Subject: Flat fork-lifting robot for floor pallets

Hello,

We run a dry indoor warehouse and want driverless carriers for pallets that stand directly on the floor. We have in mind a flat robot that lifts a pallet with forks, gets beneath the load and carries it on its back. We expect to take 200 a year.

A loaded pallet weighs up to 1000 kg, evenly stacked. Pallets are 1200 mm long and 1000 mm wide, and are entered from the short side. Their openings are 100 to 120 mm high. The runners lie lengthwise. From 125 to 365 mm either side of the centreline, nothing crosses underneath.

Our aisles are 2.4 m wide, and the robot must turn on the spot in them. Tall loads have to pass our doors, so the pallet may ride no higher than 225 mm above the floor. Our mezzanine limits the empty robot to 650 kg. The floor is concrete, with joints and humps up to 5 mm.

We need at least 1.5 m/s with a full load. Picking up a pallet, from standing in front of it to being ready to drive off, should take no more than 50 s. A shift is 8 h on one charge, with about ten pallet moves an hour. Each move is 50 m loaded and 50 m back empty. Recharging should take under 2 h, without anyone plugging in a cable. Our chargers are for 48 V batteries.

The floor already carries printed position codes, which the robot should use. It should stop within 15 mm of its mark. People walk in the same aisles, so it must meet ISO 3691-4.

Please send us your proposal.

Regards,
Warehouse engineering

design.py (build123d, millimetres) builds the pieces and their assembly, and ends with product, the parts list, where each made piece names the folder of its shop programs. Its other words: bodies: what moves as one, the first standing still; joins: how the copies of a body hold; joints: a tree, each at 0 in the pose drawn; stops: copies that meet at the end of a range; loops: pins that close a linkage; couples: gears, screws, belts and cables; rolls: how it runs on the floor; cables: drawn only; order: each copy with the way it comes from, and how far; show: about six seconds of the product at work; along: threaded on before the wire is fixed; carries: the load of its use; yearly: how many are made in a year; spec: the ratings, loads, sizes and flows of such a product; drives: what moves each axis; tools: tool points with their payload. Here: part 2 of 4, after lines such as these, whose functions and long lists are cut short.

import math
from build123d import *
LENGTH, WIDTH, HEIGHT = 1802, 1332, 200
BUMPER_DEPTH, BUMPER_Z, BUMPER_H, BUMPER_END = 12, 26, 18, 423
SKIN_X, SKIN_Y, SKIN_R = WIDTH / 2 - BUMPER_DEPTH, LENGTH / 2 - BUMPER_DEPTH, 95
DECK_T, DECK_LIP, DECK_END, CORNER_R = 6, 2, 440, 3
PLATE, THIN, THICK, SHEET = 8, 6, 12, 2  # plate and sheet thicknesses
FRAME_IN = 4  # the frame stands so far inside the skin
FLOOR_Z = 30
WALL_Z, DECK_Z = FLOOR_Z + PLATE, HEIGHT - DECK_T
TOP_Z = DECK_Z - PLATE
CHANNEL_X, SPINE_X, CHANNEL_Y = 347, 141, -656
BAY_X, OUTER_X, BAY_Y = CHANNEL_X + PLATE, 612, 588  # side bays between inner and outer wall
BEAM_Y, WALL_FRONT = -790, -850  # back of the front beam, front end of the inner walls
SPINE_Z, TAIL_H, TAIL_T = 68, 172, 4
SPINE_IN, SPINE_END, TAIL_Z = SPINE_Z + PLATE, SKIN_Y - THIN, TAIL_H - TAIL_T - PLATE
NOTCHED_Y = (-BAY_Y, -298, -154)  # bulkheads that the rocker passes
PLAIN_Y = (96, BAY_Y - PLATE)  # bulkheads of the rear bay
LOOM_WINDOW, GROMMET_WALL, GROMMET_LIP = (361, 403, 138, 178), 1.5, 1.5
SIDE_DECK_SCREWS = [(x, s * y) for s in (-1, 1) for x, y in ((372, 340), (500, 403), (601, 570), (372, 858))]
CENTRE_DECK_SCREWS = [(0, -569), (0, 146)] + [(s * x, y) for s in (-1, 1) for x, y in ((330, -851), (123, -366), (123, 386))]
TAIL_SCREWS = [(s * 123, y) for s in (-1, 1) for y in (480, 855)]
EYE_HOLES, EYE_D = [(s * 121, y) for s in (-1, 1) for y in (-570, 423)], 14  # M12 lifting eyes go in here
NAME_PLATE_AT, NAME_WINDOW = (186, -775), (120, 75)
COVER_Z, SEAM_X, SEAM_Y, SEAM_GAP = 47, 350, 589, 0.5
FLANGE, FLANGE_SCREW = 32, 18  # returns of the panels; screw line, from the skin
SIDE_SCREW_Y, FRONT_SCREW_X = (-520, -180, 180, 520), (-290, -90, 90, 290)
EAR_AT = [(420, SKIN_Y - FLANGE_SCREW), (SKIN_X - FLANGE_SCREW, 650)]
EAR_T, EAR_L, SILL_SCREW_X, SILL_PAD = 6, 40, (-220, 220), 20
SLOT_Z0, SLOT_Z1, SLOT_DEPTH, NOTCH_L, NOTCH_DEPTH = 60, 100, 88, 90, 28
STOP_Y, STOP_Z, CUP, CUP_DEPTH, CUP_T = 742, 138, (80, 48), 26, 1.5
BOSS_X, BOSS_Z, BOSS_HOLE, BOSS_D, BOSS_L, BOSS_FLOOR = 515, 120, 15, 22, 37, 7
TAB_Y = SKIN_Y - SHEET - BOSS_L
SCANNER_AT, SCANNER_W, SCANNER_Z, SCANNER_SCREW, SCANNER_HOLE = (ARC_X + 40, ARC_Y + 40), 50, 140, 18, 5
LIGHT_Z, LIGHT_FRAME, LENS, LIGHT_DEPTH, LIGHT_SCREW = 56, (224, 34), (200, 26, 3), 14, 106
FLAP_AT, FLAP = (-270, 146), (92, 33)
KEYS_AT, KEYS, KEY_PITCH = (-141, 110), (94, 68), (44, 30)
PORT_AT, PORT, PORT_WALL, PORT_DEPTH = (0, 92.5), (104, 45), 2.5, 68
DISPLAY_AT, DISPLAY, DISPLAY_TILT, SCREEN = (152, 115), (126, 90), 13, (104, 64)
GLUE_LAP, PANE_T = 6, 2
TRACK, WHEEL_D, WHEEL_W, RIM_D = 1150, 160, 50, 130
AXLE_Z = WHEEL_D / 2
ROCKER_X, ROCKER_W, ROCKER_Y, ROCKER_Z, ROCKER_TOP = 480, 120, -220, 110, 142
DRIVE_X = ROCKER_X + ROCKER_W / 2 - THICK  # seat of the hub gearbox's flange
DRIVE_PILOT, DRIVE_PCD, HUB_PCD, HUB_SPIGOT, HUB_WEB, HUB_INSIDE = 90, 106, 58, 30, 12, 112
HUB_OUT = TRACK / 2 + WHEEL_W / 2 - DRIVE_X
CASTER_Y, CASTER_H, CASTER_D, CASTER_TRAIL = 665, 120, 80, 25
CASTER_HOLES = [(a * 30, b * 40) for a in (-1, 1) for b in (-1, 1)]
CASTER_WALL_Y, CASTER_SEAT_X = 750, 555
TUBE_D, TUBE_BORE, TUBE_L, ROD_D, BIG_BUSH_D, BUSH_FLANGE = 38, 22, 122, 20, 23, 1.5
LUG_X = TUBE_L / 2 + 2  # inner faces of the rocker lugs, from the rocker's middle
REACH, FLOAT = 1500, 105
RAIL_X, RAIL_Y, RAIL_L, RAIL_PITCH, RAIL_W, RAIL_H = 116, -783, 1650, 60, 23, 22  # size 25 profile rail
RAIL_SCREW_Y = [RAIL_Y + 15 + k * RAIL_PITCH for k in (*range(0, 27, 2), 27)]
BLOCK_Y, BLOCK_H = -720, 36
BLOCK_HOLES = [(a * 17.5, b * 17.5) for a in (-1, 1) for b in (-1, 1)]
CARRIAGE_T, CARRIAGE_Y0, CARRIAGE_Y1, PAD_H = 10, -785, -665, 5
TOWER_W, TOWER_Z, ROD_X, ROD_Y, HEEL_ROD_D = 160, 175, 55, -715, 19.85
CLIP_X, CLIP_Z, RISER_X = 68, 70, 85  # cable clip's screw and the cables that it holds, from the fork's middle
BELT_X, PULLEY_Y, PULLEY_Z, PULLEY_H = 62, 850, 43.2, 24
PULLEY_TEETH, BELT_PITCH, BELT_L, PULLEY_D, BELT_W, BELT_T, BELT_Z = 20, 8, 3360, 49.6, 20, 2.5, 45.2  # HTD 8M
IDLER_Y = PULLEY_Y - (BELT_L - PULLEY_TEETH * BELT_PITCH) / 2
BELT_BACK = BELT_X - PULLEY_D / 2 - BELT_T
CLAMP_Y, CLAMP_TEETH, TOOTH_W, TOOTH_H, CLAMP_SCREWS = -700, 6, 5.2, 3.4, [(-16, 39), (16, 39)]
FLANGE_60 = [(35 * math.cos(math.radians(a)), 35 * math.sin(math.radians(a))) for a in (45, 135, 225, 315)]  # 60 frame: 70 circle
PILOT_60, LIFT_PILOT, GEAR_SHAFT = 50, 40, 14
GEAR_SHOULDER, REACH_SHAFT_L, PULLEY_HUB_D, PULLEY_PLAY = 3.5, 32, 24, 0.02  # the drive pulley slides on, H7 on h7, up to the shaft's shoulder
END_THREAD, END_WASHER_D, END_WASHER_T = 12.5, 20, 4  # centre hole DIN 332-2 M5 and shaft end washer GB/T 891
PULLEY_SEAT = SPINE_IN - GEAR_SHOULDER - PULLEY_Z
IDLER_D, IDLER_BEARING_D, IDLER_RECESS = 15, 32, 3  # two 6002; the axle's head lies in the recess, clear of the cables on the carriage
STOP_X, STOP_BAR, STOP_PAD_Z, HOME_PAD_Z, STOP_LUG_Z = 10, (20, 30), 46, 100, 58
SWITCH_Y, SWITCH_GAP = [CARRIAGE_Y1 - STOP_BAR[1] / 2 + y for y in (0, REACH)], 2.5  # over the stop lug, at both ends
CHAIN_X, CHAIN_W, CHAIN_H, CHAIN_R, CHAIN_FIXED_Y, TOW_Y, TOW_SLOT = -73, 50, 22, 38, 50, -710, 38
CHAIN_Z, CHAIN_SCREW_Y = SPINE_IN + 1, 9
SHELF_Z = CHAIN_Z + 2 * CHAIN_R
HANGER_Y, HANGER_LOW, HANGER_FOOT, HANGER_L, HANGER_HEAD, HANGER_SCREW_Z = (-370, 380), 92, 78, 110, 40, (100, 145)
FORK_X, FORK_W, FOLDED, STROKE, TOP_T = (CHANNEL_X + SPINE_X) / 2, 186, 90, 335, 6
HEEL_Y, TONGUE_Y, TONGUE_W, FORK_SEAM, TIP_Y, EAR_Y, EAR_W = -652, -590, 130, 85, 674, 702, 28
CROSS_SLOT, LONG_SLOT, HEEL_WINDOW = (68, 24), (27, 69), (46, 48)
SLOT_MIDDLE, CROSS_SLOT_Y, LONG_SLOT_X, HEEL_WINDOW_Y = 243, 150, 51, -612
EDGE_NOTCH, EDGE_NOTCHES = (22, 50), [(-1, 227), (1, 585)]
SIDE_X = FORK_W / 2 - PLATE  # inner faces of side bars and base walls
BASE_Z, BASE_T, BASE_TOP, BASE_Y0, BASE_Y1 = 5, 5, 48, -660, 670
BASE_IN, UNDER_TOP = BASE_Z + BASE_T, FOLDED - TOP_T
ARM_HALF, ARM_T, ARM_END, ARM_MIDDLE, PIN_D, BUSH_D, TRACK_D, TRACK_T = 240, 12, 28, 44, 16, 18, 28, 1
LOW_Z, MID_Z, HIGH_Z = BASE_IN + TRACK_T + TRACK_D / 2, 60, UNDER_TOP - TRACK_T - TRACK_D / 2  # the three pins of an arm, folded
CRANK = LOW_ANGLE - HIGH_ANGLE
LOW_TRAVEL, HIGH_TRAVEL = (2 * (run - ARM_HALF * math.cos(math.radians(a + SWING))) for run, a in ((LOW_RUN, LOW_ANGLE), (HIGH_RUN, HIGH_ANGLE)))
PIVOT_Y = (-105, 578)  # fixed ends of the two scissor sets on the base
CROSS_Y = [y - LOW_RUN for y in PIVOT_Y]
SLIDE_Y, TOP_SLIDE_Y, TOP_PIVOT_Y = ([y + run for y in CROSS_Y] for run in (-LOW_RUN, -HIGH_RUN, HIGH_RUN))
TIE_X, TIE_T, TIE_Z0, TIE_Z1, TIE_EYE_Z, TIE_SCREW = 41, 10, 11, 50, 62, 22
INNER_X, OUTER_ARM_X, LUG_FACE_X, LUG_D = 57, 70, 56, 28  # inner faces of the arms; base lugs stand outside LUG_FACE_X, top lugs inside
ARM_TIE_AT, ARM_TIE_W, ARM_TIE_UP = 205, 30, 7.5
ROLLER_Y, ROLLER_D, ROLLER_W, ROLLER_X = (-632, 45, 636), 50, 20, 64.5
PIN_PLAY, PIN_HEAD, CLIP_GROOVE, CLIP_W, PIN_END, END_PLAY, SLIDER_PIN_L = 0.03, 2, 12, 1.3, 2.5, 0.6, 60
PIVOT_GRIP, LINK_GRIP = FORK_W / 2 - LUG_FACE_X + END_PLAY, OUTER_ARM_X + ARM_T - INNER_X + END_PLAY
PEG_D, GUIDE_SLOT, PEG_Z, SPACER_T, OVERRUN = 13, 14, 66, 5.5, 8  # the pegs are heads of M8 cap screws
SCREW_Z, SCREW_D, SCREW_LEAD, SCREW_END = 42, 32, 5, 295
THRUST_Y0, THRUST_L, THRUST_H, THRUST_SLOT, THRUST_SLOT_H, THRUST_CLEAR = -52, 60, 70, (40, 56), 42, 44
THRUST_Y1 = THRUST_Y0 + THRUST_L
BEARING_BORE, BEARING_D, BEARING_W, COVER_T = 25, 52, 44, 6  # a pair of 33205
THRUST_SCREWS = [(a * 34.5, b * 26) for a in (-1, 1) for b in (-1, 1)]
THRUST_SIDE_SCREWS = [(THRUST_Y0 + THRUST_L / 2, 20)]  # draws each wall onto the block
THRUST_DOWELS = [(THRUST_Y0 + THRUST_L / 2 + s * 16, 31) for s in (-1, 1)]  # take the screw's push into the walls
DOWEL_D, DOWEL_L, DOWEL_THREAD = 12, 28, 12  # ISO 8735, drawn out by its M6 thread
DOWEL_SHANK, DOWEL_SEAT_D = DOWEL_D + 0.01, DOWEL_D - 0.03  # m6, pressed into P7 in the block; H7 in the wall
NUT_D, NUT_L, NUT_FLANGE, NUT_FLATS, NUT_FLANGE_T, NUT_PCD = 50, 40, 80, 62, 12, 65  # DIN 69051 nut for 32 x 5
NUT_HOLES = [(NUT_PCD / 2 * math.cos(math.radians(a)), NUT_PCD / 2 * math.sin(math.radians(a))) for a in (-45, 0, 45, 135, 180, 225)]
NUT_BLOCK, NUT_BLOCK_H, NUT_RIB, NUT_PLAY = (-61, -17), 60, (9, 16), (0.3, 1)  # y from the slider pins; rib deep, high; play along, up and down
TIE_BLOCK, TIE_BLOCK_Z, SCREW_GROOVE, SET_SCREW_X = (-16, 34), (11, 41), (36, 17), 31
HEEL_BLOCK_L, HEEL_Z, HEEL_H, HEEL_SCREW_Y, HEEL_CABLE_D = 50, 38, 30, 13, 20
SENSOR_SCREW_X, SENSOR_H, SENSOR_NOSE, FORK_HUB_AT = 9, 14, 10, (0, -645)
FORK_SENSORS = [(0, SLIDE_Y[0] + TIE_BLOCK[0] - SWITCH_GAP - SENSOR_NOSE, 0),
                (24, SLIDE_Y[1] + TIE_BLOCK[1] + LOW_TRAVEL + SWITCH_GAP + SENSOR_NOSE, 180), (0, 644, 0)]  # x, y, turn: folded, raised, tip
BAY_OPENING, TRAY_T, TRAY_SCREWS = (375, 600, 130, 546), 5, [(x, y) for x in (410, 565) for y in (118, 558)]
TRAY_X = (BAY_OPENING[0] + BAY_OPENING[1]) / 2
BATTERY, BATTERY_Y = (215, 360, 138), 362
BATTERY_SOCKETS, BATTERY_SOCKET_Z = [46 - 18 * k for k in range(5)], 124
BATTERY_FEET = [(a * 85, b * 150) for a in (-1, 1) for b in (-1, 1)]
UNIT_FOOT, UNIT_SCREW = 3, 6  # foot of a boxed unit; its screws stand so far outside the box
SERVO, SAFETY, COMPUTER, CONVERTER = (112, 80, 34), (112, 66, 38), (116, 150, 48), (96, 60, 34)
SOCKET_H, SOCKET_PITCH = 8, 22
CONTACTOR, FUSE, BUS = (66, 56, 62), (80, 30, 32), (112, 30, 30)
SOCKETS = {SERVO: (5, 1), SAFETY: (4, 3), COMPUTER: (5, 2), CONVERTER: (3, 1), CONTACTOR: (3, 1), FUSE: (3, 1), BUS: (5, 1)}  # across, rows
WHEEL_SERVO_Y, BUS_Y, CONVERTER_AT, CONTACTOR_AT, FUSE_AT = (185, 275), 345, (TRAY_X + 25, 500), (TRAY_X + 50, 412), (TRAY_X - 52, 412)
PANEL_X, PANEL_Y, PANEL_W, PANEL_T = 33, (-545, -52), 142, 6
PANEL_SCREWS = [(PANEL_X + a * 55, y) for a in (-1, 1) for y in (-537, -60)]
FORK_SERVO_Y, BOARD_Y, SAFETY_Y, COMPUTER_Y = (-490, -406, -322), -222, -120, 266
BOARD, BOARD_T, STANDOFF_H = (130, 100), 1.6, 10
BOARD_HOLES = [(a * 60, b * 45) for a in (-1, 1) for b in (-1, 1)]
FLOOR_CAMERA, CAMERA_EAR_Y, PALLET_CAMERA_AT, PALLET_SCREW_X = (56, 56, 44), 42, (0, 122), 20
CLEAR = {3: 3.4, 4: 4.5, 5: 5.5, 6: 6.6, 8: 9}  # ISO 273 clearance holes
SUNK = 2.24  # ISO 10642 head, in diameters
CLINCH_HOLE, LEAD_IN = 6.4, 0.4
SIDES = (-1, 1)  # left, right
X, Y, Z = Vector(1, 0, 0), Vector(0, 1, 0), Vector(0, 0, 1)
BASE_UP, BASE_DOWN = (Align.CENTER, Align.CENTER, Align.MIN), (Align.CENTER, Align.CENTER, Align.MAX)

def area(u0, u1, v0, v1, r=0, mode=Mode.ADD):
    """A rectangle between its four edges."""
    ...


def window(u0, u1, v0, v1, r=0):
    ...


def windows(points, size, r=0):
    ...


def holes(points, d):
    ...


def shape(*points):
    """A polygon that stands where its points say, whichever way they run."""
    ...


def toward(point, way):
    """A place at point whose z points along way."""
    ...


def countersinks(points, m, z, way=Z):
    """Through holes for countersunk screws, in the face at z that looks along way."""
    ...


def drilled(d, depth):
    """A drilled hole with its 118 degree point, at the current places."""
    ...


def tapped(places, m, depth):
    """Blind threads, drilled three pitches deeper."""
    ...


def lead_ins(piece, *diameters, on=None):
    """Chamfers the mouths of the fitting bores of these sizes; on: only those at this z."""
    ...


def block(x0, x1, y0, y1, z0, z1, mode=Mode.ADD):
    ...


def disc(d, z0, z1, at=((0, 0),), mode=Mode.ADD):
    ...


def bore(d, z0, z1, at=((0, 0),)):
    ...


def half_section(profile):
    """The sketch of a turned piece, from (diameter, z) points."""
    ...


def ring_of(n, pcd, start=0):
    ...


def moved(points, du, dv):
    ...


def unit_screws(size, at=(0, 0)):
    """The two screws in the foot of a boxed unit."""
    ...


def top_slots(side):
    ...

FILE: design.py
def make_heel_plate():
    with BuildPart() as p:
        with BuildSketch():
            area(-FORK_W / 2, FORK_W / 2, TONGUE_Y, FORK_SEAM - 1)
            area(-TONGUE_W / 2, TONGUE_W / 2, HEEL_Y, TONGUE_Y)
            top_slots(-1)
            windows([(0, HEEL_WINDOW_Y)], HEEL_WINDOW, 3)
        extrude(amount=TOP_T)
    return p.part


def make_tip_plate():
    with BuildPart() as p:
        with BuildSketch() as s:
            area(-FORK_W / 2, FORK_W / 2, FORK_SEAM + 1, EAR_Y)
            window(EAR_W - FORK_W / 2, FORK_W / 2 - EAR_W, TIP_Y, EAR_Y + 20, 3)
            fillet(s.vertices().group_by(Axis.Y)[-1], CORNER_R)
            top_slots(1)
            windows([(s * FORK_W / 2, y) for s, y in EDGE_NOTCHES], (2 * EDGE_NOTCH[0], EDGE_NOTCH[1]), 3)
        extrude(amount=TOP_T)
    return p.part


def make_edge_pad():
    with BuildPart() as p:
        with BuildSketch():
            RectangleRounded(EDGE_NOTCH[0] - 1, EDGE_NOTCH[1] - 1, 3)
        extrude(amount=TOP_T)
    return p.part


def guide_slots(starts, z, travel):
    """Keep the sliding ends captive while the base hangs; their ends stop the lift."""
    with Locations(*[(y + travel / 2, z) for y in starts]):
        SlotCenterToCenter(travel, GUIDE_SLOT, mode=Mode.SUBTRACT)


def make_side_bar():
    with BuildPart() as p:
        with BuildSketch() as s:
            area(TONGUE_Y - 14, EAR_Y - CORNER_R, BASE_TOP, UNDER_TOP)
            fillet(s.vertices().group_by(Axis.X)[-1].sort_by(Axis.Y)[0], CORNER_R)
            guide_slots(TOP_SLIDE_Y, HIGH_Z, HIGH_TRAVEL)
            holes([(y, HIGH_Z) for y in TOP_PIVOT_Y], PIN_D)
            holes([(y, PEG_Z) for y in HANGER_Y], 8)
            holes([(EAR_Y - 18, PEG_Z)], 14)
        extrude(amount=PLATE)
        lead_ins(p, PIN_D)
    return p.part


def lug_plate(d, t):
    """Its foot is toward -y."""
    with BuildPart() as p:
        with BuildSketch():
            Circle(LUG_D / 2)
            area(-LUG_D / 2, LUG_D / 2, BASE_IN - LOW_Z, 0)
            holes([(0, 0)], d)
        extrude(amount=t)
        if d == PIN_D:
            lead_ins(p, d)
    return p.part


def make_pivot_lug():
    return lug_plate(PIN_D, PLATE)


def make_top_lug():
    return lug_plate(8, THICK)


def track(travel):
    """Strip, hardened and tempered as sold, for a track roller that presses on it with 560 MPa."""
    with BuildPart() as p:
        with BuildSketch():
            area(0, ARM_T, -OVERRUN, travel + OVERRUN, 2)
        extrude(amount=TRACK_T)
    return p.part


def make_top_track():
    return track(HIGH_TRAVEL)


def make_base_track():
    return track(LOW_TRAVEL)


# ---------------------------------------------------------------- fork base
def sensor_screws(x, y):
    return [(x + s * SENSOR_SCREW_X, y) for s in SIDES]


def make_base_floor():
    with BuildPart() as p:
        with BuildSketch():
            area(-SIDE_X, SIDE_X, BASE_Y0, BASE_Y1 - PLATE)
            for s in SIDES:
                for y in ROLLER_Y:
                    window(s * (LUG_FACE_X + PLATE), s * FORK_W, y - 22 - 20 * (y == ROLLER_Y[0]), y + 22 + 20 * (y == ROLLER_Y[-1]))
            holes([h for x, y, _ in FORK_SENSORS + [(*FORK_HUB_AT, 0)] for h in sensor_screws(x, y)], 3)
        extrude(amount=BASE_T)
    return p.part


HEEL_SCREWS = [(ROD_Y + s * HEEL_SCREW_Y, HEEL_Z + HEEL_H / 2) for s in SIDES]


def make_base_wall_right():
    heel, rise = ROD_Y - HEEL_BLOCK_L / 2, TONGUE_Y - 17
    with BuildPart() as p:
        with BuildSketch():
            shape((BASE_Y0, BASE_Z), (BASE_Y1, BASE_Z), (BASE_Y1, BASE_TOP), (rise, BASE_TOP), (rise - 12, HEEL_Z + HEEL_H),
                  (heel, HEEL_Z + HEEL_H), (heel, HEEL_Z), (BASE_Y0, HEEL_Z))
            guide_slots(SLIDE_Y, LOW_Z, LOW_TRAVEL)
            holes([(y, LOW_Z) for y in PIVOT_Y + ROLLER_Y], PIN_D)
            holes(THRUST_DOWELS, DOWEL_D)
        extrude(amount=PLATE)
        lead_ins(p, PIN_D, DOWEL_D)
        countersinks(THRUST_SIDE_SCREWS + HEEL_SCREWS, 8, PLATE)
    return p.part


def make_base_wall_left():
    with BuildPart() as p:
        add(mirror(make_base_wall_right(), Plane.XY, mode=Mode.PRIVATE))
    return p.part


def make_nose_plate():
    with BuildPart() as p:
        with BuildSketch():
            area(-SIDE_X, SIDE_X, BASE_Z, BASE_TOP)
            holes([(0, BASE_IN + 9)], 10)  # the tip sensor looks through here
        extrude(amount=PLATE)
    return p.part


HEEL_THREAD = 14
HEEL_TAPS = [toward((s * SIDE_X, a * HEEL_SCREW_Y, HEEL_H / 2), s * X) for s in SIDES for a in SIDES]


def make_heel_block():
    with BuildPart() as p:
        Box(2 * SIDE_X, HEEL_BLOCK_L, HEEL_H, align=BASE_UP)
        bore(BIG_BUSH_D, 0, HEEL_H, [(s * ROD_X, 0) for s in SIDES])
        lead_ins(p, BIG_BUSH_D, on=HEEL_H)
        with Locations(toward((0, 0, HEEL_H / 2), Y)):
            Cylinder(HEEL_CABLE_D / 2, HEEL_BLOCK_L, mode=Mode.SUBTRACT)
        tapped(HEEL_TAPS, 8, HEEL_THREAD)
    return p.part


# ---------------------------------------------------------------- scissors
def arm(bores, crank):
    """The middle bore is the origin, the lower end lies toward -x; bores: lower end, middle, upper end."""
    ends = [-ARM_HALF * X, ARM_HALF * X.rotate(Axis.Z, crank)]
    flank = math.degrees(math.acos((ARM_MIDDLE - ARM_END) / 2 / ARM_HALF))
    with BuildPart() as p:
        with BuildSketch():
            Circle(ARM_MIDDLE / 2)
            for end in ends:
                a, b = (end.normalized().rotate(Axis.Z, s * flank) / 2 for s in SIDES)
                shape(*[(v.X, v.Y) for v in (a * ARM_MIDDLE, end + a * ARM_END, end + b * ARM_END, b * ARM_MIDDLE)])
            with Locations(*ends):
                Circle(ARM_END / 2)
            for at, d in zip((ends[0], (0, 0), ends[1]), bores):
                holes([at], d)
        extrude(amount=ARM_T)
        lead_ins(p, *bores)
    return p.part


def make_inner_arm():
    return arm((BUSH_D, BUSH_D, BUSH_D), -CRANK)


def make_outer_arm():
    return arm((BUSH_D, PIN_D, PIN_D), CRANK)


def arm_tie(half):
    with BuildPart() as p:
        with BuildSketch():
            Rectangle(2 * half, ARM_TIE_W)
        extrude(amount=THIN)
    return p.part


def make_inner_tie():
    return arm_tie(INNER_X)


def make_outer_tie():
    return arm_tie(OUTER_ARM_X)


def pin_profile(head, head_h, grip, clip=True, d=PIN_D - PIN_PLAY):
    """A headed pin, z = 0 under the head; the groove takes an E-clip DIN 6799-12."""
    groove = grip + CLIP_W + 0.05
    end = groove + PIN_END if clip else grip
    neck = [(d, -grip), (CLIP_GROOVE, -grip), (CLIP_GROOVE, -groove), (d, -groove)] if clip else []
    return [(0, head_h), (head - 1, head_h), (head, head_h - 0.5), (head, 0), (d, 0), *neck, (d, 0.5 - end), (d - 1, -end), (0, -end)]


PIVOT_PIN, LINK_PIN, SLIDER_PIN = (20, 1.5, PIVOT_GRIP), (22, PIN_HEAD, LINK_GRIP), (22, PIN_HEAD, SLIDER_PIN_L, False)
PIN_THREAD = 14


def make_pivot_pin():
    with BuildPart() as p:
        revolve(half_section(pin_profile(*PIVOT_PIN)), Axis.Z)
    return p.part


def make_link_pin():
    with BuildPart() as p:
        revolve(half_section(pin_profile(*LINK_PIN)), Axis.Z)
        tapped([Pos(0, 0, PIN_HEAD)], 8, PIN_THREAD)
    return p.part


def make_slider_pin():
    with BuildPart() as p:
        revolve(half_section(pin_profile(*SLIDER_PIN)), Axis.Z)
        tapped([Pos(0, 0, PIN_HEAD)], 8, PIN_THREAD)
    return p.part


TOP_PIN_L, RELIEF, RELIEF_D, SOCKET, SOCKET_DEPTH = FORK_W / 2 - LUG_FACE_X, 2, 6.4, 6, 6


def make_top_pin():
    """Screws into the top lug up to its shoulder, z = 0, and lies in the side bar; driven by a 6 mm hexagon key."""
    d = PIN_D - PIN_PLAY
    with BuildPart() as p:
        revolve(half_section([(0, -THICK), (RELIEF_D, -THICK), (8, 0.8 - THICK), (8, -RELIEF), (RELIEF_D, -RELIEF), (RELIEF_D, 0), (d - 1, 0), (d, 0.5),
                              (d, TOP_PIN_L - 0.5), (d - 1, TOP_PIN_L), (0, TOP_PIN_L)]), Axis.Z)
        with Locations((0, 0, TOP_PIN_L)):
            drilled(SOCKET, SOCKET_DEPTH + 2)
        with BuildSketch(Plane.XY.offset(TOP_PIN_L)):
            RegularPolygon(SOCKET / 2 + 0.05, 6, major_radius=False)
        extrude(amount=-SOCKET_DEPTH, mode=Mode.SUBTRACT)
    return p.part


TRACK_W, SPACER_D, SPACER_BORE = ARM_T, 22, 16.5


def make_track_roller():
    with BuildPart() as p:
        disc(TRACK_D, 0, TRACK_W)
        chamfer(p.edges().filter_by(GeomType.CIRCLE), 0.5)
        bore(BUSH_D, 0, TRACK_W)
        lead_ins(p, BUSH_D, on=TRACK_W)
    return p.part


def make_spacer():
    with BuildPart() as p:
        disc(SPACER_D, 0, SPACER_T)
        bore(SPACER_BORE, 0, SPACER_T)
    return p.part


# ---------------------------------------------------------------- screw drive
TIE_SCREWS = [(y + TIE_SCREW, LOW_Z) for y in SLIDE_Y]
NUT_Y0, NUT_Y1 = (SLIDE_Y[1] + y for y in NUT_BLOCK)


def make_tie_bar_right():
    """Pushed by a rib of the nut block, which is free to find the screw's height in its window."""
    y0, y1, eye = SLIDE_Y[0] + TIE_BLOCK[0], SLIDE_Y[1] + TIE_BLOCK[1], NUT_RIB[1] / 2 + NUT_PLAY[1]
    with BuildPart() as p:
        with BuildSketch():
            shape((y0, TIE_Z0), (y1, TIE_Z0), (y1, TIE_Z1), (SLIDE_Y[1], TIE_EYE_Z), (NUT_Y0 - 12, TIE_EYE_Z), (NUT_Y0 - 24, TIE_Z1), (PIVOT_Y[0], TIE_Z1), (y0, TIE_BLOCK_Z[1]))
            window(NUT_Y0 - NUT_PLAY[0], NUT_Y1, SCREW_Z - eye, SCREW_Z + eye, NUT_PLAY[1])
            holes([(y, LOW_Z) for y in SLIDE_Y], PIN_D)
        extrude(amount=TIE_T)
        lead_ins(p, PIN_D)
        countersinks(TIE_SCREWS, 8, TIE_T)
    return p.part


def make_tie_bar_left():
    with BuildPart() as p:
        add(mirror(make_tie_bar_right(), Plane.XY, mode=Mode.PRIVATE))
    return p.part


TIE_THREAD, NUT_THREAD, NUT_BLOCK_L = 12, 15, NUT_BLOCK[1] - NUT_BLOCK[0]
TIE_TAPS, NUT_TAPS = [toward((s * TIE_X, TIE_SCREW, 0), s * X) for s in SIDES], [toward((u, v, 0), -Z) for u, v in NUT_HOLES]


def make_nut_block():
    """z is the screw's axis, from the nut's flange."""
    with BuildPart() as p:
        with BuildSketch():
            Rectangle(2 * TIE_X - NUT_PLAY[1], NUT_BLOCK_H)
            Rectangle(2 * (TIE_X + NUT_RIB[0]), NUT_RIB[1])
            holes([(0, 0)], NUT_D)
        extrude(amount=NUT_BLOCK_L)
        lead_ins(p, NUT_D, on=0)
        tapped(NUT_TAPS, 8, NUT_THREAD)
    return p.part


def make_tie_block():
    """The origin lies on the slider pins' axis: one reamed hole seats both, each with a set screw from below. The ball screw passes through the groove."""
    low, high = (z - LOW_Z for z in TIE_BLOCK_Z)
    with BuildPart() as p:
        block(-TIE_X, TIE_X, *TIE_BLOCK, low, high)
        tapped(TIE_TAPS, 8, TIE_THREAD)
        with Locations(toward((0, 0, 0), X)):
            Cylinder(PIN_D / 2, 2 * TIE_X, mode=Mode.SUBTRACT)
        bore(6, low, 0, [(s * SET_SCREW_X, 0) for s in SIDES])
        lead_ins(p, PIN_D)
        block(-SCREW_GROOVE[0] / 2, SCREW_GROOVE[0] / 2, *TIE_BLOCK, high - SCREW_GROOVE[1], high, Mode.SUBTRACT)
    return p.part


THRUST_THREAD, THRUST_SIDE_THREAD, PILOT_DEPTH = 12, 19, 6
THRUST_TAPS = [toward((u, v, z), way) for z, way in ((0, Z), (-THRUST_L, -Z)) for u, v in THRUST_SCREWS]
THRUST_SIDE_TAPS, DOWEL_SEATS = ([toward((s * SIDE_X, SCREW_Z - z, y - THRUST_Y1), s * X) for s in SIDES for y, z in points] for points in (THRUST_SIDE_SCREWS, THRUST_DOWELS))
DOWEL_DEPTH = DOWEL_L - PLATE + 1
THRUST_FOOT = SCREW_Z - BASE_IN
THRUST_TAPER = [(SIDE_X, 4), (SIDE_X - 5, THRUST_FOOT - THRUST_H)]  # leads the side bars in as the fork folds


def make_thrust_block():
    """z is the screw's axis, from the cover's face; y points down."""
    with BuildPart() as p:
        with BuildSketch():
            shape((-SIDE_X, THRUST_FOOT), (SIDE_X, THRUST_FOOT), *THRUST_TAPER, *[(-u, v) for u, v in THRUST_TAPER[::-1]])
            for s in SIDES:  # the tie bars pass through
                window(s * THRUST_SLOT[0], s * THRUST_SLOT[1], THRUST_FOOT - THRUST_SLOT_H, THRUST_FOOT + 1)
        extrude(amount=-THRUST_L)
        bore(BEARING_D, -BEARING_W, 0)
        bore(THRUST_CLEAR, PILOT_DEPTH - THRUST_L, 0)
        bore(LIFT_PILOT, -THRUST_L, 0)
        with Locations(*DOWEL_SEATS):
            Cylinder(DOWEL_SEAT_D / 2, DOWEL_DEPTH, align=BASE_DOWN, mode=Mode.SUBTRACT)
            drilled(DOWEL_D - 0.5, DOWEL_DEPTH)
        lead_ins(p, BEARING_D, LIFT_PILOT, DOWEL_SEAT_D)
        tapped(THRUST_TAPS, 5, THRUST_THREAD)
        tapped(THRUST_SIDE_TAPS, 8, THRUST_SIDE_THREAD)
    return p.part


def make_bearing_cover():
    with BuildPart() as p:
        with BuildSketch():
            RectangleRounded(2 * TIE_X - 1, 2 * THRUST_FOOT - 1, 4)
            holes([(0, 0)], THRUST_CLEAR)
            holes(THRUST_SCREWS, CLEAR[5])
        extrude(amount=COVER_T)
    return p.part


# ---------------------------------------------------------------- trays and boards
def tray_outline():
    area(BAY_OPENING[0] - 8, BAY_OPENING[1] + 8, TRAY_SCREWS[0][1] - 12, TRAY_SCREWS[1][1] + 12, 8)
    holes(TRAY_SCREWS, CLEAR[6])


def make_battery_tray():
    with BuildPart() as p:
        with BuildSketch():
            tray_outline()
        extrude(amount=TRAY_T)
        countersinks(moved(BATTERY_FEET, TRAY_X, BATTERY_Y), 6, TRAY_T)
    return p.part


TRAY_UNITS = [(SERVO, (TRAY_X, y)) for y in WHEEL_SERVO_Y] + [(BUS, (TRAY_X, BUS_Y)), (FUSE, FUSE_AT), (CONTACTOR, CONTACTOR_AT), (CONVERTER, CONVERTER_AT)]
PANEL_UNITS = [(SERVO, (PANEL_X, y)) for y in FORK_SERVO_Y] + [(SAFETY, (PANEL_X, SAFETY_Y))]


def make_drive_tray():
    """Also the wheel drives' heat sink."""
    with BuildPart() as p:
        with BuildSketch():
            tray_outline()
            holes([h for unit in TRAY_UNITS for h in unit_screws(*unit)], 4)
        extrude(amount=THIN)
    return p.part


def make_control_plate():
    with BuildPart() as p:
        with BuildSketch():
            area(PANEL_X - PANEL_W / 2, PANEL_X + PANEL_W / 2, *PANEL_Y, 6)
            holes(PANEL_SCREWS, CLEAR[5])
            holes([h for unit in PANEL_UNITS for h in unit_screws(*unit)], 4)
            holes(moved(BOARD_HOLES, PANEL_X, BOARD_Y), 3)
        extrude(amount=PANEL_T)
    return p.part


def make_control_board():
    with BuildPart() as p:
        with BuildSketch():
            Rectangle(*BOARD)
            holes(BOARD_HOLES, 3.2)
        extrude(amount=BOARD_T)
    return p.part


# ---------------------------------------------------------------- standard parts
def screw(kind, m, length):
    """kind: ISO4762 cap, ISO7380 button, ISO10642 countersunk, ISO4026 set screw."""
    key = {3: 2.5, 4: 3, 5: 4, 6: 5, 8: 6}[m] if kind == "ISO4762" else {4: 2.5, 5: 3, 6: 3 if kind == "ISO4026" else 4, 8: 5}[m]
    cap, button = {3: 5.5, 4: 7, 5: 8.5, 6: 10, 8: 13}[m], {5: 9.5, 6: 10.5}.get(m, 1.9 * m)
    head = {"ISO4762": [(m, 0), (cap, 0), (cap, 0.9 * m), (0.9 * cap, m)],
            "ISO7380": [(m, 0), (button, 0), (button, 0.08 * m), (0.8 * button, 0.35 * m), (0.45 * button, 0.55 * m)],
            "ISO10642": [(m, (1 - SUNK) * m / 2), (SUNK * m, 0)], "ISO4026": [(m, 0)]}[kind]
    top = head[-1][1]
    with BuildPart() as p:
        revolve(half_section([(0, -length), (0.8 * m, -length), (m, 0.1 * m - length), *head, (0, top)]), Axis.Z)
        with BuildSketch(Plane.XY.offset(top)):
            RegularPolygon(key / 2, 6, major_radius=False)
        extrude(amount=-0.4 * m, mode=Mode.SUBTRACT)
    return p.part


def sleeve(d, outside, length, flange=0):
    with BuildPart() as p:
        disc(outside, 0, length)
        if flange:
            disc(flange, length, length + BUSH_FLANGE)
        bore(d, 0, length + BUSH_FLANGE)
    return p.part


def turned(*profile):
    with BuildPart() as p:
        revolve(half_section(profile), Axis.Z)
    return p.part


def make_tapping_screw():
    return turned((0, -9.5), (0.6, -9.5), (2.9, -7.2), (2.9, 0), (5.5, 0), (5.5, 1.4), (3.6, 2.4), (0, 2.4))


def make_clinch_nut():
    return turned((5, -0.9), (CLINCH_HOLE, -0.9), (CLINCH_HOLE, 0), (8.7, 0), (8.7, 2), (5, 2))


def make_eye_nut():
    with BuildPart() as p:
        with BuildSketch():
            RegularPolygon(9, 6, major_radius=False)
        extrude(amount=10.8)
        revolve(half_section([(12, 0), (18, 0), (21, 1.2), (21, 9.6), (18, 10.8), (12, 10.8)]), Axis.Z, mode=Mode.INTERSECT)
    return p.part


def make_e_clip():
    with BuildPart() as p:
        with BuildSketch():
            Circle(11.5)
            holes([(0, 0)], CLIP_GROOVE)
            window(0, 12, -5.2, 5.2)
        extrude(amount=CLIP_W)
    return p.part


def make_dowel():
    """Its tapped end is z = 0."""
    return turned((0, -DOWEL_L), (DOWEL_D - 1, -DOWEL_L), (DOWEL_SHANK, 1.6 - DOWEL_L), (DOWEL_SHANK, -0.5), (DOWEL_D - 1, 0), (6, 0), (6, -DOWEL_THREAD), (0, -DOWEL_THREAD))


def make_buffer(d, h, m):
    """A rubber buffer on a stud."""
    return turned((0, -7), (m, -7), (m, 0), (d, 0), (d, h - 1), (d - 2, h), (0, h))


def make_board_post():
    with BuildPart() as p:
        with BuildSketch():
            RegularPolygon(2.75, 6, major_radius=False)
        extrude(amount=STANDOFF_H)
        disc(3, -5.5, 0)
        bore(3, STANDOFF_H - 7, STANDOFF_H)
    return p.part


# ---------------------------------------------------------------- bought units
def motor_body(w, z0, z1):
    """A servo of frame w, from its flange at z1 back to z0: stator, brake, encoder cap."""
    with BuildPart() as p:
        for a, b, wide, corner in ((z1, z1 - 10, w, 4), (z1 - 10, z0 + 62, w - 2, w / 5), (z0 + 62, z0 + 24, w, w / 5), (z0 + 24, z0, w - 8, w / 4)):
            with BuildSketch(Plane.XY.offset(a)):
                RectangleRounded(wide, wide, corner)
            extrude(amount=b - a)
    return p.part


WHEEL_MOTOR_L, HUB_FACE = 162, HUB_OUT - HUB_WEB


def make_wheel_drive():
    """z is the wheel's axis, from the flange's seat."""
    motor = motor_body(80, -WHEEL_MOTOR_L, -26)
    with BuildPart() as p:
        add(motor)
        disc(92, -26, -10)
        disc(118, -10, 0)
        disc(DRIVE_PILOT, 0, THICK)
        disc(DRIVE_PILOT - 2, THICK, HUB_FACE - 10.5)
        bore(50, 10, HUB_FACE)
        bore(6, -10, 0, ring_of(6, DRIVE_PCD))
        block(-12, 12, 34, 48, 26 - WHEEL_MOTOR_L, 56 - WHEEL_MOTOR_L)  # socket
    return p.part


def make_wheel_flange():
    with BuildPart() as p:
        disc(49.95, 10, HUB_FACE - 10)
        disc(76, HUB_FACE - 10, HUB_FACE)
        disc(HUB_SPIGOT - 0.03, HUB_FACE, HUB_FACE + 5)
        bore(8, HUB_FACE - 10, HUB_FACE, ring_of(6, HUB_PCD))
    return p.part


def make_tyre():
    with BuildPart() as p:
        disc(WHEEL_D, -WHEEL_W, 0)
        fillet(p.edges().filter_by(GeomType.CIRCLE), 4)
        bore(RIM_D, -WHEEL_W, 0)
    return p.part


def make_caster_plate():
    with BuildPart() as p:
        with BuildSketch(Plane.XY.offset(CASTER_H)):
            RectangleRounded(80, 100, 8)
            holes(CASTER_HOLES, 8)
        extrude(amount=-PLATE)
        disc(74, CASTER_H - 16, CASTER_H - PLATE)
        bore(50, CASTER_H - 16, CASTER_H - 4)
    return p.part


def make_caster_fork():
    axle = (CASTER_TRAIL, CASTER_D / 2)
    with BuildPart() as p:
        disc(49.95, CASTER_H - 17, CASTER_H - 4)
        disc(72, CASTER_H - 28, CASTER_H - 16.5)
        with BuildSketch(Plane.YZ):
            shape((-30, CASTER_H - 28), (30, CASTER_H - 28), (axle[0] + 16, axle[1]), (axle[0] - 16, axle[1]))
            with Locations(axle):
                Circle(16)
            holes([axle], 15)
        extrude(amount=8, both=True)
    return p.part


def make_caster_wheels():
    r = CASTER_D
    return turned((0, -30), (60, -30), (60, -33), (r - 4, -33), (r, -31), (r, -10.5), (r - 4, -8.5), (14.95, -8.5),
                  (14.95, 8.5), (r - 4, 8.5), (r, 10.5), (r, 31), (r - 4, 33), (60, 33), (60, 30), (0, 30))


def make_rail():
    """Its foot is z = 0."""
    with BuildPart() as p:
        with BuildSketch(Plane.XZ):
            area(-RAIL_W / 2, RAIL_W / 2, 0, RAIL_H)
            for s in SIDES:
                window(s * 8.5, s * RAIL_W, 8, 15)
        extrude(amount=-RAIL_L)
        with Locations(*[(0, y - RAIL_Y, RAIL_H) for y in RAIL_SCREW_Y]):
            CounterBoreHole(3.5, 5.5, 9)
    return p.part


def make_rail_block():
    with BuildPart() as p:
        block(-24, 24, -29, 29, 5.5, BLOCK_H)
        block(-23, 23, -42, 42, 6, BLOCK_H - 1)  # end caps with wipers
        with BuildSketch(Plane.XZ):
            area(-RAIL_W / 2 - 0.03, RAIL_W / 2 + 0.03, 0, RAIL_H + 0.03)
            for s in SIDES:
                window(s * 8.53, s * RAIL_W, 8.03, 14.97)
        extrude(amount=50, both=True, mode=Mode.SUBTRACT)
        bore(6, BLOCK_H - 8, BLOCK_H, BLOCK_HOLES)
    return p.part


REACH_MOTOR_Z, REACH_MOTOR_L = 42, 236


def make_reach_drive():
    """Right-angle gearbox on z = 0, shaft down, motor toward -y."""
    motor = motor_body(60, -REACH_MOTOR_L, -92)
    with BuildPart() as p:
        with BuildSketch():
            RectangleRounded(62, 62, 4)
        extrude(amount=74)
        disc(PILOT_60, -3, 0)
        with Locations(Location((0, 0, REACH_MOTOR_Z), (-90, 0, 0))):
            add(motor)
            with Locations((0, 0, -30)):
                Cylinder(30, 62, align=BASE_DOWN)
            with Locations((0, 0, -REACH_MOTOR_L)):
                Cylinder(8, SOCKET_H, align=BASE_DOWN)  # socket
        bore(20, -3, 20)
        bore(5, 0, 12, FLANGE_60)
    return p.part


def make_gear_shaft(length, d=GEAR_SHAFT):
    """Keyed output of a 60 frame gearbox, along +z from its face; key DIN 6885, 5 x 5."""
    with BuildPart() as p:
        disc(19.95, -20, GEAR_SHOULDER)
        disc(d, GEAR_SHOULDER, length)
        block(-2.5, 2.5, 4, 9, length - 20, length)
    return p.part


def make_reach_shaft():
    """Its tapped end stays inside the pulley, so that the end washer clamps the hub against the shoulder."""
    shaft = make_gear_shaft(REACH_SHAFT_L, GEAR_SHAFT - PULLEY_PLAY)
    with BuildPart() as p:
        add(shaft)
        tapped([Pos(0, 0, REACH_SHAFT_L)], 5, END_THREAD)
    return p.part


def make_end_washer():
    with BuildPart() as p:
        disc(END_WASHER_D, 0, END_WASHER_T)
        countersinks([(0, 0)], 5, END_WASHER_T)
    return p.part


def make_pulley(keyed):
    with BuildPart() as p:
        with BuildSketch():
            Circle(PULLEY_D / 2)
            holes(ring_of(PULLEY_TEETH, PULLEY_D - 1.8), 5.2)
        extrude(amount=PULLEY_H)
        disc(56, 0, 1.5)
        disc(56, PULLEY_H - 1.5, PULLEY_H)
        if keyed:
            disc(PULLEY_HUB_D, PULLEY_H, PULLEY_SEAT)
            bore(GEAR_SHAFT, 0, PULLEY_SEAT)
            lead_ins(p, GEAR_SHAFT, on=PULLEY_SEAT)
            block(-2.5, 2.5, 0, 9.3, 0, PULLEY_SEAT, Mode.SUBTRACT)
        else:
            bore(IDLER_D, 0, PULLEY_H)
            bore(IDLER_BEARING_D, 0, IDLER_RECESS)
            bore(IDLER_BEARING_D, PULLEY_H - IDLER_RECESS, PULLEY_H)
    return p.part


def make_belt():
    with BuildPart() as p:
        with BuildSketch():
            SlotCenterToCenter(PULLEY_Y - IDLER_Y, PULLEY_D + 2 * BELT_T, rotation=90)
            SlotCenterToCenter(PULLEY_Y - IDLER_Y, PULLEY_D, rotation=90, mode=Mode.SUBTRACT)
        extrude(amount=BELT_W)
    return p.part


CHAIN_END, CHAIN_FLOOR, CHAIN_INSIDE = 34, 2.5, CHAIN_W - 8
CHAIN_BEND_Y = TOW_Y - CHAIN_END / 2 - 1

def make_drag_chain():
    middle, inner = CHAIN_Z + CHAIN_H / 2 + CHAIN_R, CHAIN_INSIDE / 2
    with BuildPart() as p:
        for wall, wide, mode in ((0, CHAIN_W, Mode.ADD), (CHAIN_FLOOR, CHAIN_INSIDE, Mode.SUBTRACT)):
            with BuildSketch(Plane.YZ):
                with Locations((CHAIN_BEND_Y + 500, middle)):
                    SlotCenterToCenter(1000, 2 * CHAIN_R + CHAIN_H - 2 * wall)
                    SlotCenterToCenter(1000, 2 * CHAIN_R - CHAIN_H + 2 * wall, mode=Mode.SUBTRACT)
                window(CHAIN_BEND_Y, LENGTH, 0, middle)
                window(CHAIN_FIXED_Y + CHAIN_END / 2, LENGTH, middle, HEIGHT)
            extrude(amount=wide / 2, both=True, mode=mode)
        for y, z in [(TOW_Y + 50 * k, middle) for k in range(15)] + [(CHAIN_FIXED_Y, SHELF_Z + 10)]:  # gaps between the cross bars
            block(-inner, inner, y - CHAIN_END / 2, y + CHAIN_END / 2, z, HEIGHT, Mode.SUBTRACT)
        bore(CLEAR[4], SHELF_Z, SHELF_Z + CHAIN_FLOOR, [(0, CHAIN_FIXED_Y + s * CHAIN_SCREW_Y) for s in SIDES])
    return p.part


def make_chain_end():
    """The drag chain's moving bracket."""
    with BuildPart() as p:
        Box(CHAIN_W, CHAIN_END, CHAIN_H, align=BASE_UP)
        block(-CHAIN_INSIDE / 2, CHAIN_INSIDE / 2, -CHAIN_END, CHAIN_END, CHAIN_FLOOR, CHAIN_H, Mode.SUBTRACT)
        bore(CLEAR[4], 0, CHAIN_FLOOR, [(0, s * CHAIN_SCREW_Y) for s in SIDES])
    return p.part


LIFT_GEAR_L, LIFT_MOTOR_L = 95, 285


def make_lift_drive():
    """z is the screw's axis, from the gearbox's face."""
    motor = motor_body(60, -LIFT_MOTOR_L, -LIFT_GEAR_L)
    with BuildPart() as p:
        add(motor)
        disc(60, -LIFT_GEAR_L, -8)
        with BuildSketch():
            RectangleRounded(80, 62, 4)
            holes(THRUST_SCREWS, CLEAR[5])
        extrude(amount=-8)
        disc(LIFT_PILOT - 0.02, 0, 3)
        bore(20, -20, 3)
        disc(16, -LIFT_MOTOR_L - 8, -LIFT_MOTOR_L, [(0, -12)])  # socket
    return p.part


SCREW_TAIL, LOCK_NUT_T = BEARING_W + 10, 9


def make_ball_screw():
    """z = 0 is its shoulder; the drive end has a lock nut thread and a keyed bore."""
    with BuildPart() as p:
        disc(SCREW_D, 0, SCREW_END - THRUST_Y1)
        disc(BEARING_BORE, -SCREW_TAIL, 0)
        bore(GEAR_SHAFT, -SCREW_TAIL, 26 - SCREW_TAIL)
        block(-2.5, 2.5, 0, 9.3, -SCREW_TAIL, 26 - SCREW_TAIL, Mode.SUBTRACT)
    return p.part


def make_ball_nut():
    with BuildPart() as p:
        with BuildSketch():
            Circle(NUT_FLANGE / 2)
            Rectangle(NUT_FLANGE, NUT_FLATS, mode=Mode.INTERSECT)
            holes(NUT_HOLES, CLEAR[8])
        extrude(amount=-NUT_FLANGE_T)
        disc(NUT_D - 0.03, 0, NUT_L)
        bore(SCREW_D + 0.05, -NUT_FLANGE_T, NUT_L)
    return p.part


def make_lock_nut():
    with BuildPart() as p:
        revolve(half_section([(BEARING_BORE, 0), (32, 0), (38, -2), (38, -LOCK_NUT_T), (BEARING_BORE, -LOCK_NUT_T)]), Axis.Z)
        with PolarLocations(19, 4):
            Box(4, 5, 20, mode=Mode.SUBTRACT)
    return p.part


def make_floor_roller():
    with BuildPart() as p:
        disc(ROLLER_D, 0, ROLLER_W)
        chamfer(p.edges().filter_by(GeomType.CIRCLE), 1.5)
        bore(PIN_D, 0, ROLLER_W)
    return p.part


def make_fork_sensor():
    with BuildPart() as p:
        block(-14, 14, -8, 8, 0, 6)
        block(-5.5, 5.5, -8, SENSOR_NOSE, 0, SENSOR_H)
        bore(CLEAR[3], 0, 6, sensor_screws(0, 0))
    return p.part


SWITCH_DOWN, SWITCH_UP = SPINE_IN - STOP_LUG_Z - SWITCH_GAP, 34


def make_reach_switch():
    with BuildPart() as p:
        disc(12, -SWITCH_DOWN, SWITCH_UP)
        with BuildSketch():
            RegularPolygon(8.5, 6, major_radius=False)
        extrude(amount=4)
    return p.part


def socket_points(size):
    n, rows = SOCKETS[size]
    return [((k - (n - 1) / 2) * SOCKET_PITCH, (row - (rows - 1) / 2) * SOCKET_PITCH) for row in range(rows) for k in range(n)]


def boxed_unit(size, fins=0):
    """A boxed unit on a foot, with keyed sockets on top."""
    w, d, h = size
    with BuildPart() as p:
        with BuildSketch():
            RectangleRounded(w + 4 * UNIT_SCREW, min(d, 40), 3)
            holes(unit_screws(size), CLEAR[4])
        extrude(amount=UNIT_FOOT)
        with BuildSketch():
            RectangleRounded(w, d, 3)
        extrude(amount=h)
        for x, y in socket_points(size):
            block(x - 8, x + 8, y - 7, y + 7, h, h + SOCKET_H)
        for k in range(fins):
            for s in SIDES:
                block(6 - w / 2, w / 2 - 6, s * (d / 2 - 4 - 8 * k), s * (d / 2 - 8 - 8 * k), h - 5, h, Mode.SUBTRACT)
    return p.part


def make_battery():
    with BuildPart() as p:
        with BuildSketch():
            RectangleRounded(*BATTERY[:2], 6)
        extrude(amount=BATTERY[2])
        for x in BATTERY_SOCKETS:
            block(x - 7, x + 7, -BATTERY[1] / 2 - SOCKET_H, -BATTERY[1] / 2, BATTERY_SOCKET_Z - 8, BATTERY_SOCKET_Z + 8)
        for s in SIDES:  # grips
            block(-50, 50, s * 120, s * 150, BATTERY[2] - 15, BATTERY[2], Mode.SUBTRACT)
        bore(6, 0, 12, BATTERY_FEET)
    return p.part


def make_scanner():
    """Hangs head down from z = 0."""
    with BuildPart() as p:
        with BuildSketch():
            RectangleRounded(SCANNER_W, SCANNER_W, 5)
        extrude(amount=-35)
        revolve(half_section([(0, -35), (44, -35), (44, -62), (40, -76), (0, -76)]), Axis.Z)
        bore(4, -8, 0, [(s * SCANNER_SCREW, 0) for s in SIDES])
    return p.part


def make_floor_camera():
    with BuildPart() as p:
        Box(*FLOOR_CAMERA, align=BASE_UP)
        block(-10, 10, -CAMERA_EAR_Y - 6, CAMERA_EAR_Y + 6, 0, UNIT_FOOT)
        disc(43.6, -4, 0)
        bore(20, -4, -2)
        bore(CLEAR[4], 0, UNIT_FOOT, [(0, s * CAMERA_EAR_Y) for s in SIDES])
    return p.part


def make_eye(size, screw_x, m, back=False):
    """A camera or optical sensor that looks along +z from z = 0."""
    with BuildPart() as p:
        with BuildSketch():
            RectangleRounded(*size[:2], 5)
        extrude(amount=-size[2])
        bore(16, -2, 0)
        bore(m, *((-size[2], 8 - size[2]) if back else (-8, 0)), [(s * screw_x, 0) for s in SIDES])
    return p.part


def make_stop_head():
    return turned((0, -14), (22, -14), (22, 0), (29, 0), (29, 6), (20, 8), (20, 14), (32, 15), (32, 23), (28, 26), (16, 27.5), (0, 28))


def make_stop_block():
    with BuildPart() as p:
        disc(30, -8, 0)
        block(-15, 15, -15, 15, -40, -8)
        bore(22, -14, 0)
    return p.part


def make_push_button():
    return turned((0, -26), (12, -26), (12, -16), (16, -16), (16, 0), (18, 0), (18, 1.5), (14, 2.5), (13, 3.5), (8, 4.6), (0, 5))


def make_button_nut():
    with BuildPart() as p:
        with BuildSketch():
            RegularPolygon(9.5, 6, major_radius=False)
            holes([(0, 0)], 16)
        extrude(amount=-3)
    return p.part


def make_display():
    with BuildPart() as p:
        block(-SCREEN[0] / 2 - 7, SCREEN[0] / 2 + 7, -SCREEN[1] / 2 - 6, SCREEN[1] / 2 + 6, -10, 0)
        block(-12, 12, 0, 10, -16, -10)
    return p.part


def make_service_socket():
    """Network and USB sockets under two rubber flaps."""
    with BuildPart() as p:
        block(-FLAP[0] / 2 - GLUE_LAP, FLAP[0] / 2 + GLUE_LAP, -FLAP[1] / 2 - GLUE_LAP, FLAP[1] / 2 + GLUE_LAP, -3, 0)
        block(-34, 34, -12, 12, -20, -3)
        with BuildSketch():
            for s in SIDES:
                area(s, s * (FLAP[0] / 2 - 1), 1 - FLAP[1] / 2, FLAP[1] / 2 - 1, 3)
        extrude(amount=SHEET)
    return p.part


def slab(w, h, t):
    with BuildPart() as p:
        with BuildSketch():
            RectangleRounded(w, h, 3)
        extrude(amount=-t)
    return p.part


def loom_grommet(t):
    """Lines a bulkhead's loom window."""
    with BuildPart() as p:
        for grow, z0, z1, mode in ((GROMMET_LIP, -2, 0, Mode.ADD), (0, 0, t, Mode.ADD), (GROMMET_LIP, t, t + 2, Mode.ADD), (-GROMMET_WALL, -2, t + 2, Mode.SUBTRACT)):
            with BuildSketch(Plane.XY.offset(z0)):
                area(*[edge + s * grow for edge, s in zip(LOOM_WINDOW, 2 * SIDES)], 4 + grow)
            extrude(amount=z1 - z0, mode=mode)
    return p.part


CLIP_T = 1.2


def make_cable_clip():
    """A P-clip for two cables side by side; its tab lies on z = 0."""
    with BuildPart() as p:
        with BuildSketch(Plane.XZ):
            area(-6, RISER_X - CLIP_X, 0, CLIP_T)
            area(RISER_X - CLIP_X - 4.8, RISER_X - CLIP_X + 4.8, 0, 15.2, 3)
            window(RISER_X - CLIP_X - 3.6, RISER_X - CLIP_X + 3.6, CLIP_T, 14, 1.8)
        extrude(amount=5, both=True)
        bore(CLEAR[4], 0, CLIP_T)
    return p.part


def make_cable_lug():
    with BuildPart() as p:
        disc(13, -2, 0)
        block(-4, 4, 0, 10, -2, 0)
        block(-4, 4, 8, 18, -8, 0)
        bore(CLEAR[6], -2, 0)
    return p.part


# ---------------------------------------------------------------- where each copy stands: left before right, front before rear
def along(x):
    """For a plate drawn in y and z; its thickness runs from x toward +x."""
    return Plane((x, 0, 0), Y, X).location


def across(y, t, side=1):
    """For a plate drawn in x and z that fills y to y + t; side -1 turns it round for the left."""
    return Plane((0, y + t * (side > 0), 0), side * X, -side * Y).location


def level(z, t, side=1):
    """For a plate drawn in x and y that fills z to z + t; side -1 turns it over for the left."""
    return Pos(0, 0, z) if side > 0 else Location((0, 0, z + t), (0, 180, 0))


def walls(x, t):
    """Two plates, t thick, whose inner faces are x from the middle."""
    return [along(-x - t), along(x)]


def upward(points, z):
    return [Pos(u, v, z) for u, v in points]


def downward(points, z):
    return [toward((u, v, z), -Z) for u, v in points]


def outward(x, points):
    """Places on both sides that look away from the middle, point by point; x is down on each."""
    return [Plane((s * x, y, z), -Z, s * X).location for y, z in points for s in SIDES]


def within(outer, inner):
    return [a * b for a in outer for b in inner]


def sided(points, side):
    return [(side * u, v) for u, v in points]


def axial(y):
    return Plane((0, y, SCREW_Z), X, Y).location


HALVES = [Rot(0, 0, 180), Rot(0, 0, 0)]  # covers and top plates are the same on both sides, turned half round
CORNERS = [(HALVES[0], 1), (HALVES[0], -1), (HALVES[1], -1), (HALVES[1], 1)]  # the first and last hold the scanners
SIDE_FACES = within(HALVES, [along(SKIN_X)])
SIDE_BACKS = within(SIDE_FACES, [Pos(0, 0, -SHEET)])
FRONT_FACE = Plane((0, -SKIN_Y, 0), X, -Y).location
FRONT_BACK = FRONT_FACE * Pos(0, 0, -SHEET)
LIGHTS = within(SIDE_BACKS, [Pos(0, LIGHT_Z)])
CUPS = [half * along(SKIN_X - SHEET - CUP_DEPTH) * Pos(end * STOP_Y, STOP_Z) for half, end in CORNERS]
BOSSES = [half * toward((BOSS_X, end * (SKIN_Y - SHEET), BOSS_Z), end * Y) for half, end in CORNERS]
EARS = [half * Location((x, end * y, TOP_Z - EAR_T), (0, 0, turn)) for half, end in CORNERS for (x, y), turn in zip(EAR_AT, (90 - 90 * end, -90))]
SCANNERS = within(HALVES, [Location((*SCANNER_AT, SCANNER_Z), (0, 0, -45))])
PORT_PLACE, KEY_PLACE = FRONT_BACK * Pos(PORT_AT), FRONT_BACK * Pos(KEYS_AT)
DRIVES = within(HALVES, [along(DRIVE_X) * Pos(0, AXLE_Z)])
HUBS = within(DRIVES, [Pos(0, 0, HUB_OUT)])
ROCKERS = [Pos(s * ROCKER_X, 0, 0) for s in SIDES]
ROCKER_ENDS = [Plane((s * (ROCKER_X + LUG_X + THICK), ROCKER_Y, ROCKER_Z), s * Y, s * X).location for s in SIDES]
CASTERS = [Pos(s * ROCKER_X, e * CASTER_Y, 0) for s in SIDES for e in SIDES]
HANGERS = [Plane((s * (FORK_X + w * (FORK_X - SPINE_X)), y, 0), -s * w * Y, -s * w * X).location for s in SIDES for w in SIDES for y in HANGER_Y]
RAILS = [Location((s * RAIL_X, 0, SPINE_Z), (0, 180, 0)) for s in SIDES]
CLAMP = along(BELT_BACK) * Pos(CLAMP_Y, 0)
TOWERS = [Pos(s * FORK_X, 0) * across(CARRIAGE_Y0, PLATE, s) for s in SIDES]
CLIPS = [Plane((s * (FORK_X + CLIP_X), CARRIAGE_Y0 + PLATE, CLIP_Z), s * X, Y).location for s in SIDES]
SILL_SCREWS = [(x, FLANGE_SCREW - SKIN_Y) for x in SILL_SCREW_X]
FORKS = [Pos(s * FORK_X, 0, FLOAT) for s in SIDES]
RODS = [(s * FORK_X + a * ROD_X, ROD_Y) for s in SIDES for a in SIDES]
LOW_PIVOTS, HIGH_PIVOTS = [(y, LOW_Z) for y in PIVOT_Y], [(y, HIGH_Z) for y in TOP_PIVOT_Y]
LOW_SLIDES, HIGH_SLIDES = [(y, LOW_Z) for y in SLIDE_Y], [(y, HIGH_Z) for y in TOP_SLIDE_Y]
CROSSINGS, AXLES = [(y, MID_Z) for y in CROSS_Y], [(y, ROLLER_D / 2) for y in ROLLER_Y]
HEAD_X = OUTER_ARM_X + ARM_T
TRACK_ROLLERS = outward(OUTER_ARM_X - 0.2, LOW_SLIDES) + outward(INNER_X + 0.2, HIGH_SLIDES)
UNITS = [(*unit, FLOOR_Z) for unit in TRAY_UNITS] + [(*unit, SPINE_IN + PANEL_T) for unit in PANEL_UNITS] + [(COMPUTER, (PANEL_X, COMPUTER_Y), SPINE_IN)]
BOARD_Z = SPINE_IN + PANEL_T + STANDOFF_H
SENSORS = [Location((x, y, BASE_IN), (0, 0, turn)) for x, y, turn in FORK_SENSORS + [(*FORK_HUB_AT, 180)]]


def forks(places):
    return within(FORKS, places)


def unit_places(size):
    return [Pos(*at, z) for other, at, z in UNITS if other == size]


def clips(x, points):
    """E-clips that open downward."""
    return outward(x - CLIP_W - 0.02, points)


PLACES = {
    # frame
    "Side floor": [level(FLOOR_Z, PLATE, s) for s in SIDES],
    "Front floor": [level(FLOOR_Z, PLATE)],
    "Sill pad": upward(SILL_SCREWS, WALL_Z),
    "Inner wall": walls(CHANNEL_X, PLATE),
    "Outer wall": walls(OUTER_X, THIN),
    "Rocker bulkhead": [across(y, THICK, s) for s in SIDES for y in NOTCHED_Y],
    "Bulkhead": [across(y, PLATE, s) for s in SIDES for y in PLAIN_Y],
    "Rocker lug": within(ROCKERS, within(walls(LUG_X, THICK), [Pos(ROCKER_Y, ROCKER_Z)])),
    "Caster wall": [across(CASTER_WALL_Y, PLATE, s) for s in SIDES],
    "Rear seat": [level(CASTER_H, THICK, s) for s in SIDES],
    "Side top": within(HALVES, [level(TOP_Z, PLATE)]),
    "Cover tab": [half * across(TAB_Y - PLATE if end > 0 else -TAB_Y, PLATE) * Pos(BOSS_X, BOSS_Z) for half, end in CORNERS],
    "Bumper rail": [half * Location((0, 0, BUMPER_Z + 10), (90 - 90 * end, 0, 0)) for half, end in CORNERS],
    "Front rail": [across(-SKIN_Y, FRAME_IN) * Pos(0, BUMPER_Z + 10)],
    "Beam wall": [across(BEAM_Y - THICK, THICK)],
    "Beam rib": walls(SPINE_X - THICK, THICK),
    "Spine gusset": walls(SPINE_X - THICK, THICK),
    "Spine floor": [level(SPINE_Z, PLATE)],
    "Spine wall": walls(SPINE_X - THIN, THIN),
    "Step plate": [across(DECK_END - THIN, THIN)],
    "Tail frame": [level(TAIL_Z, PLATE)],
    "End plate": [across(SPINE_END, THIN, -1)],
    "Reach stop": [Pos(STOP_X, CARRIAGE_Y1 + REACH + PAD_H + STOP_BAR[1] / 2)],
    "Chain shelf": [level(SHELF_Z - THIN, THIN)],
    "Centre top": [level(TOP_Z, PLATE)],
    "Eye nut": within(downward(EYE_HOLES, TOP_Z), [Rot(0, 0, 30)]),
    "Hanger": HANGERS,
    "Hanger screw": within(HANGERS, [Pos(0, z, PLATE) for z in HANGER_SCREW_Z]),
    # decks and covers
    "Side deck": within(HALVES, [level(DECK_Z, DECK_T)]),
    "Centre deck": [level(DECK_Z, DECK_T)],
    "Deck screw": within(HALVES, upward(SIDE_DECK_SCREWS, HEIGHT)) + upward(CENTRE_DECK_SCREWS, HEIGHT),
    "Tail cover": [level(TAIL_H - TAIL_T, TAIL_T)],
    "Tail screw": upward(TAIL_SCREWS, TAIL_H),
    "Name plate": [Pos(*NAME_PLATE_AT, DECK_Z)],
    "Side panel": SIDE_FACES,
    "Front panel": [FRONT_FACE],
    "Clinch nut": within(HALVES, downward([(SKIN_X - FLANGE_SCREW, y) for y in SIDE_SCREW_Y], TOP_Z - SHEET)) + downward([(x, FLANGE_SCREW - SKIN_Y) for x in FRONT_SCREW_X], TOP_Z - SHEET)
    + upward(SILL_SCREWS, COVER_Z + SHEET),
    "Panel screw": within(HALVES, upward([(SKIN_X - FLANGE_SCREW, y) for y in SIDE_SCREW_Y], DECK_Z)) + upward([(x, FLANGE_SCREW - SKIN_Y) for x in FRONT_SCREW_X], DECK_Z),
    "Sill screw": within(HALVES, downward([(SKIN_X - FLANGE_SCREW, y) for y in SIDE_SCREW_Y], FLOOR_Z - SHEET)),
    "Pad screw": downward(SILL_SCREWS, FLOOR_Z),
    "Corner shell": HALVES,
    "Scanner band": HALVES,
    "Scanner lip": HALVES,
    "Slot plate": within(HALVES, [Pos(0, 0, SLOT_Z0 - SHEET), Pos(0, 0, SLOT_Z1)]),
    "Slot wall": within(HALVES, [along(SKIN_X - SLOT_DEPTH + 4) * Pos(SEAM_Y + 2, 0), across(SKIN_Y - SLOT_DEPTH + 4, SHEET) * Pos(BAY_X + 2, 0)]),
    "Stop cup": CUPS,
    "Cover ear": EARS,
    "Ear screw": within(EARS, [Pos(0, 0, EAR_T + PLATE)]),
    "Cover boss": BOSSES,
    "Boss screw": within(BOSSES, [Pos(0, 0, BOSS_FLOOR - BOSS_L)]),
    "Stop button": CUPS,
    "Stop contact": within(CUPS, [Pos(0, 0, -CUP_T)]),
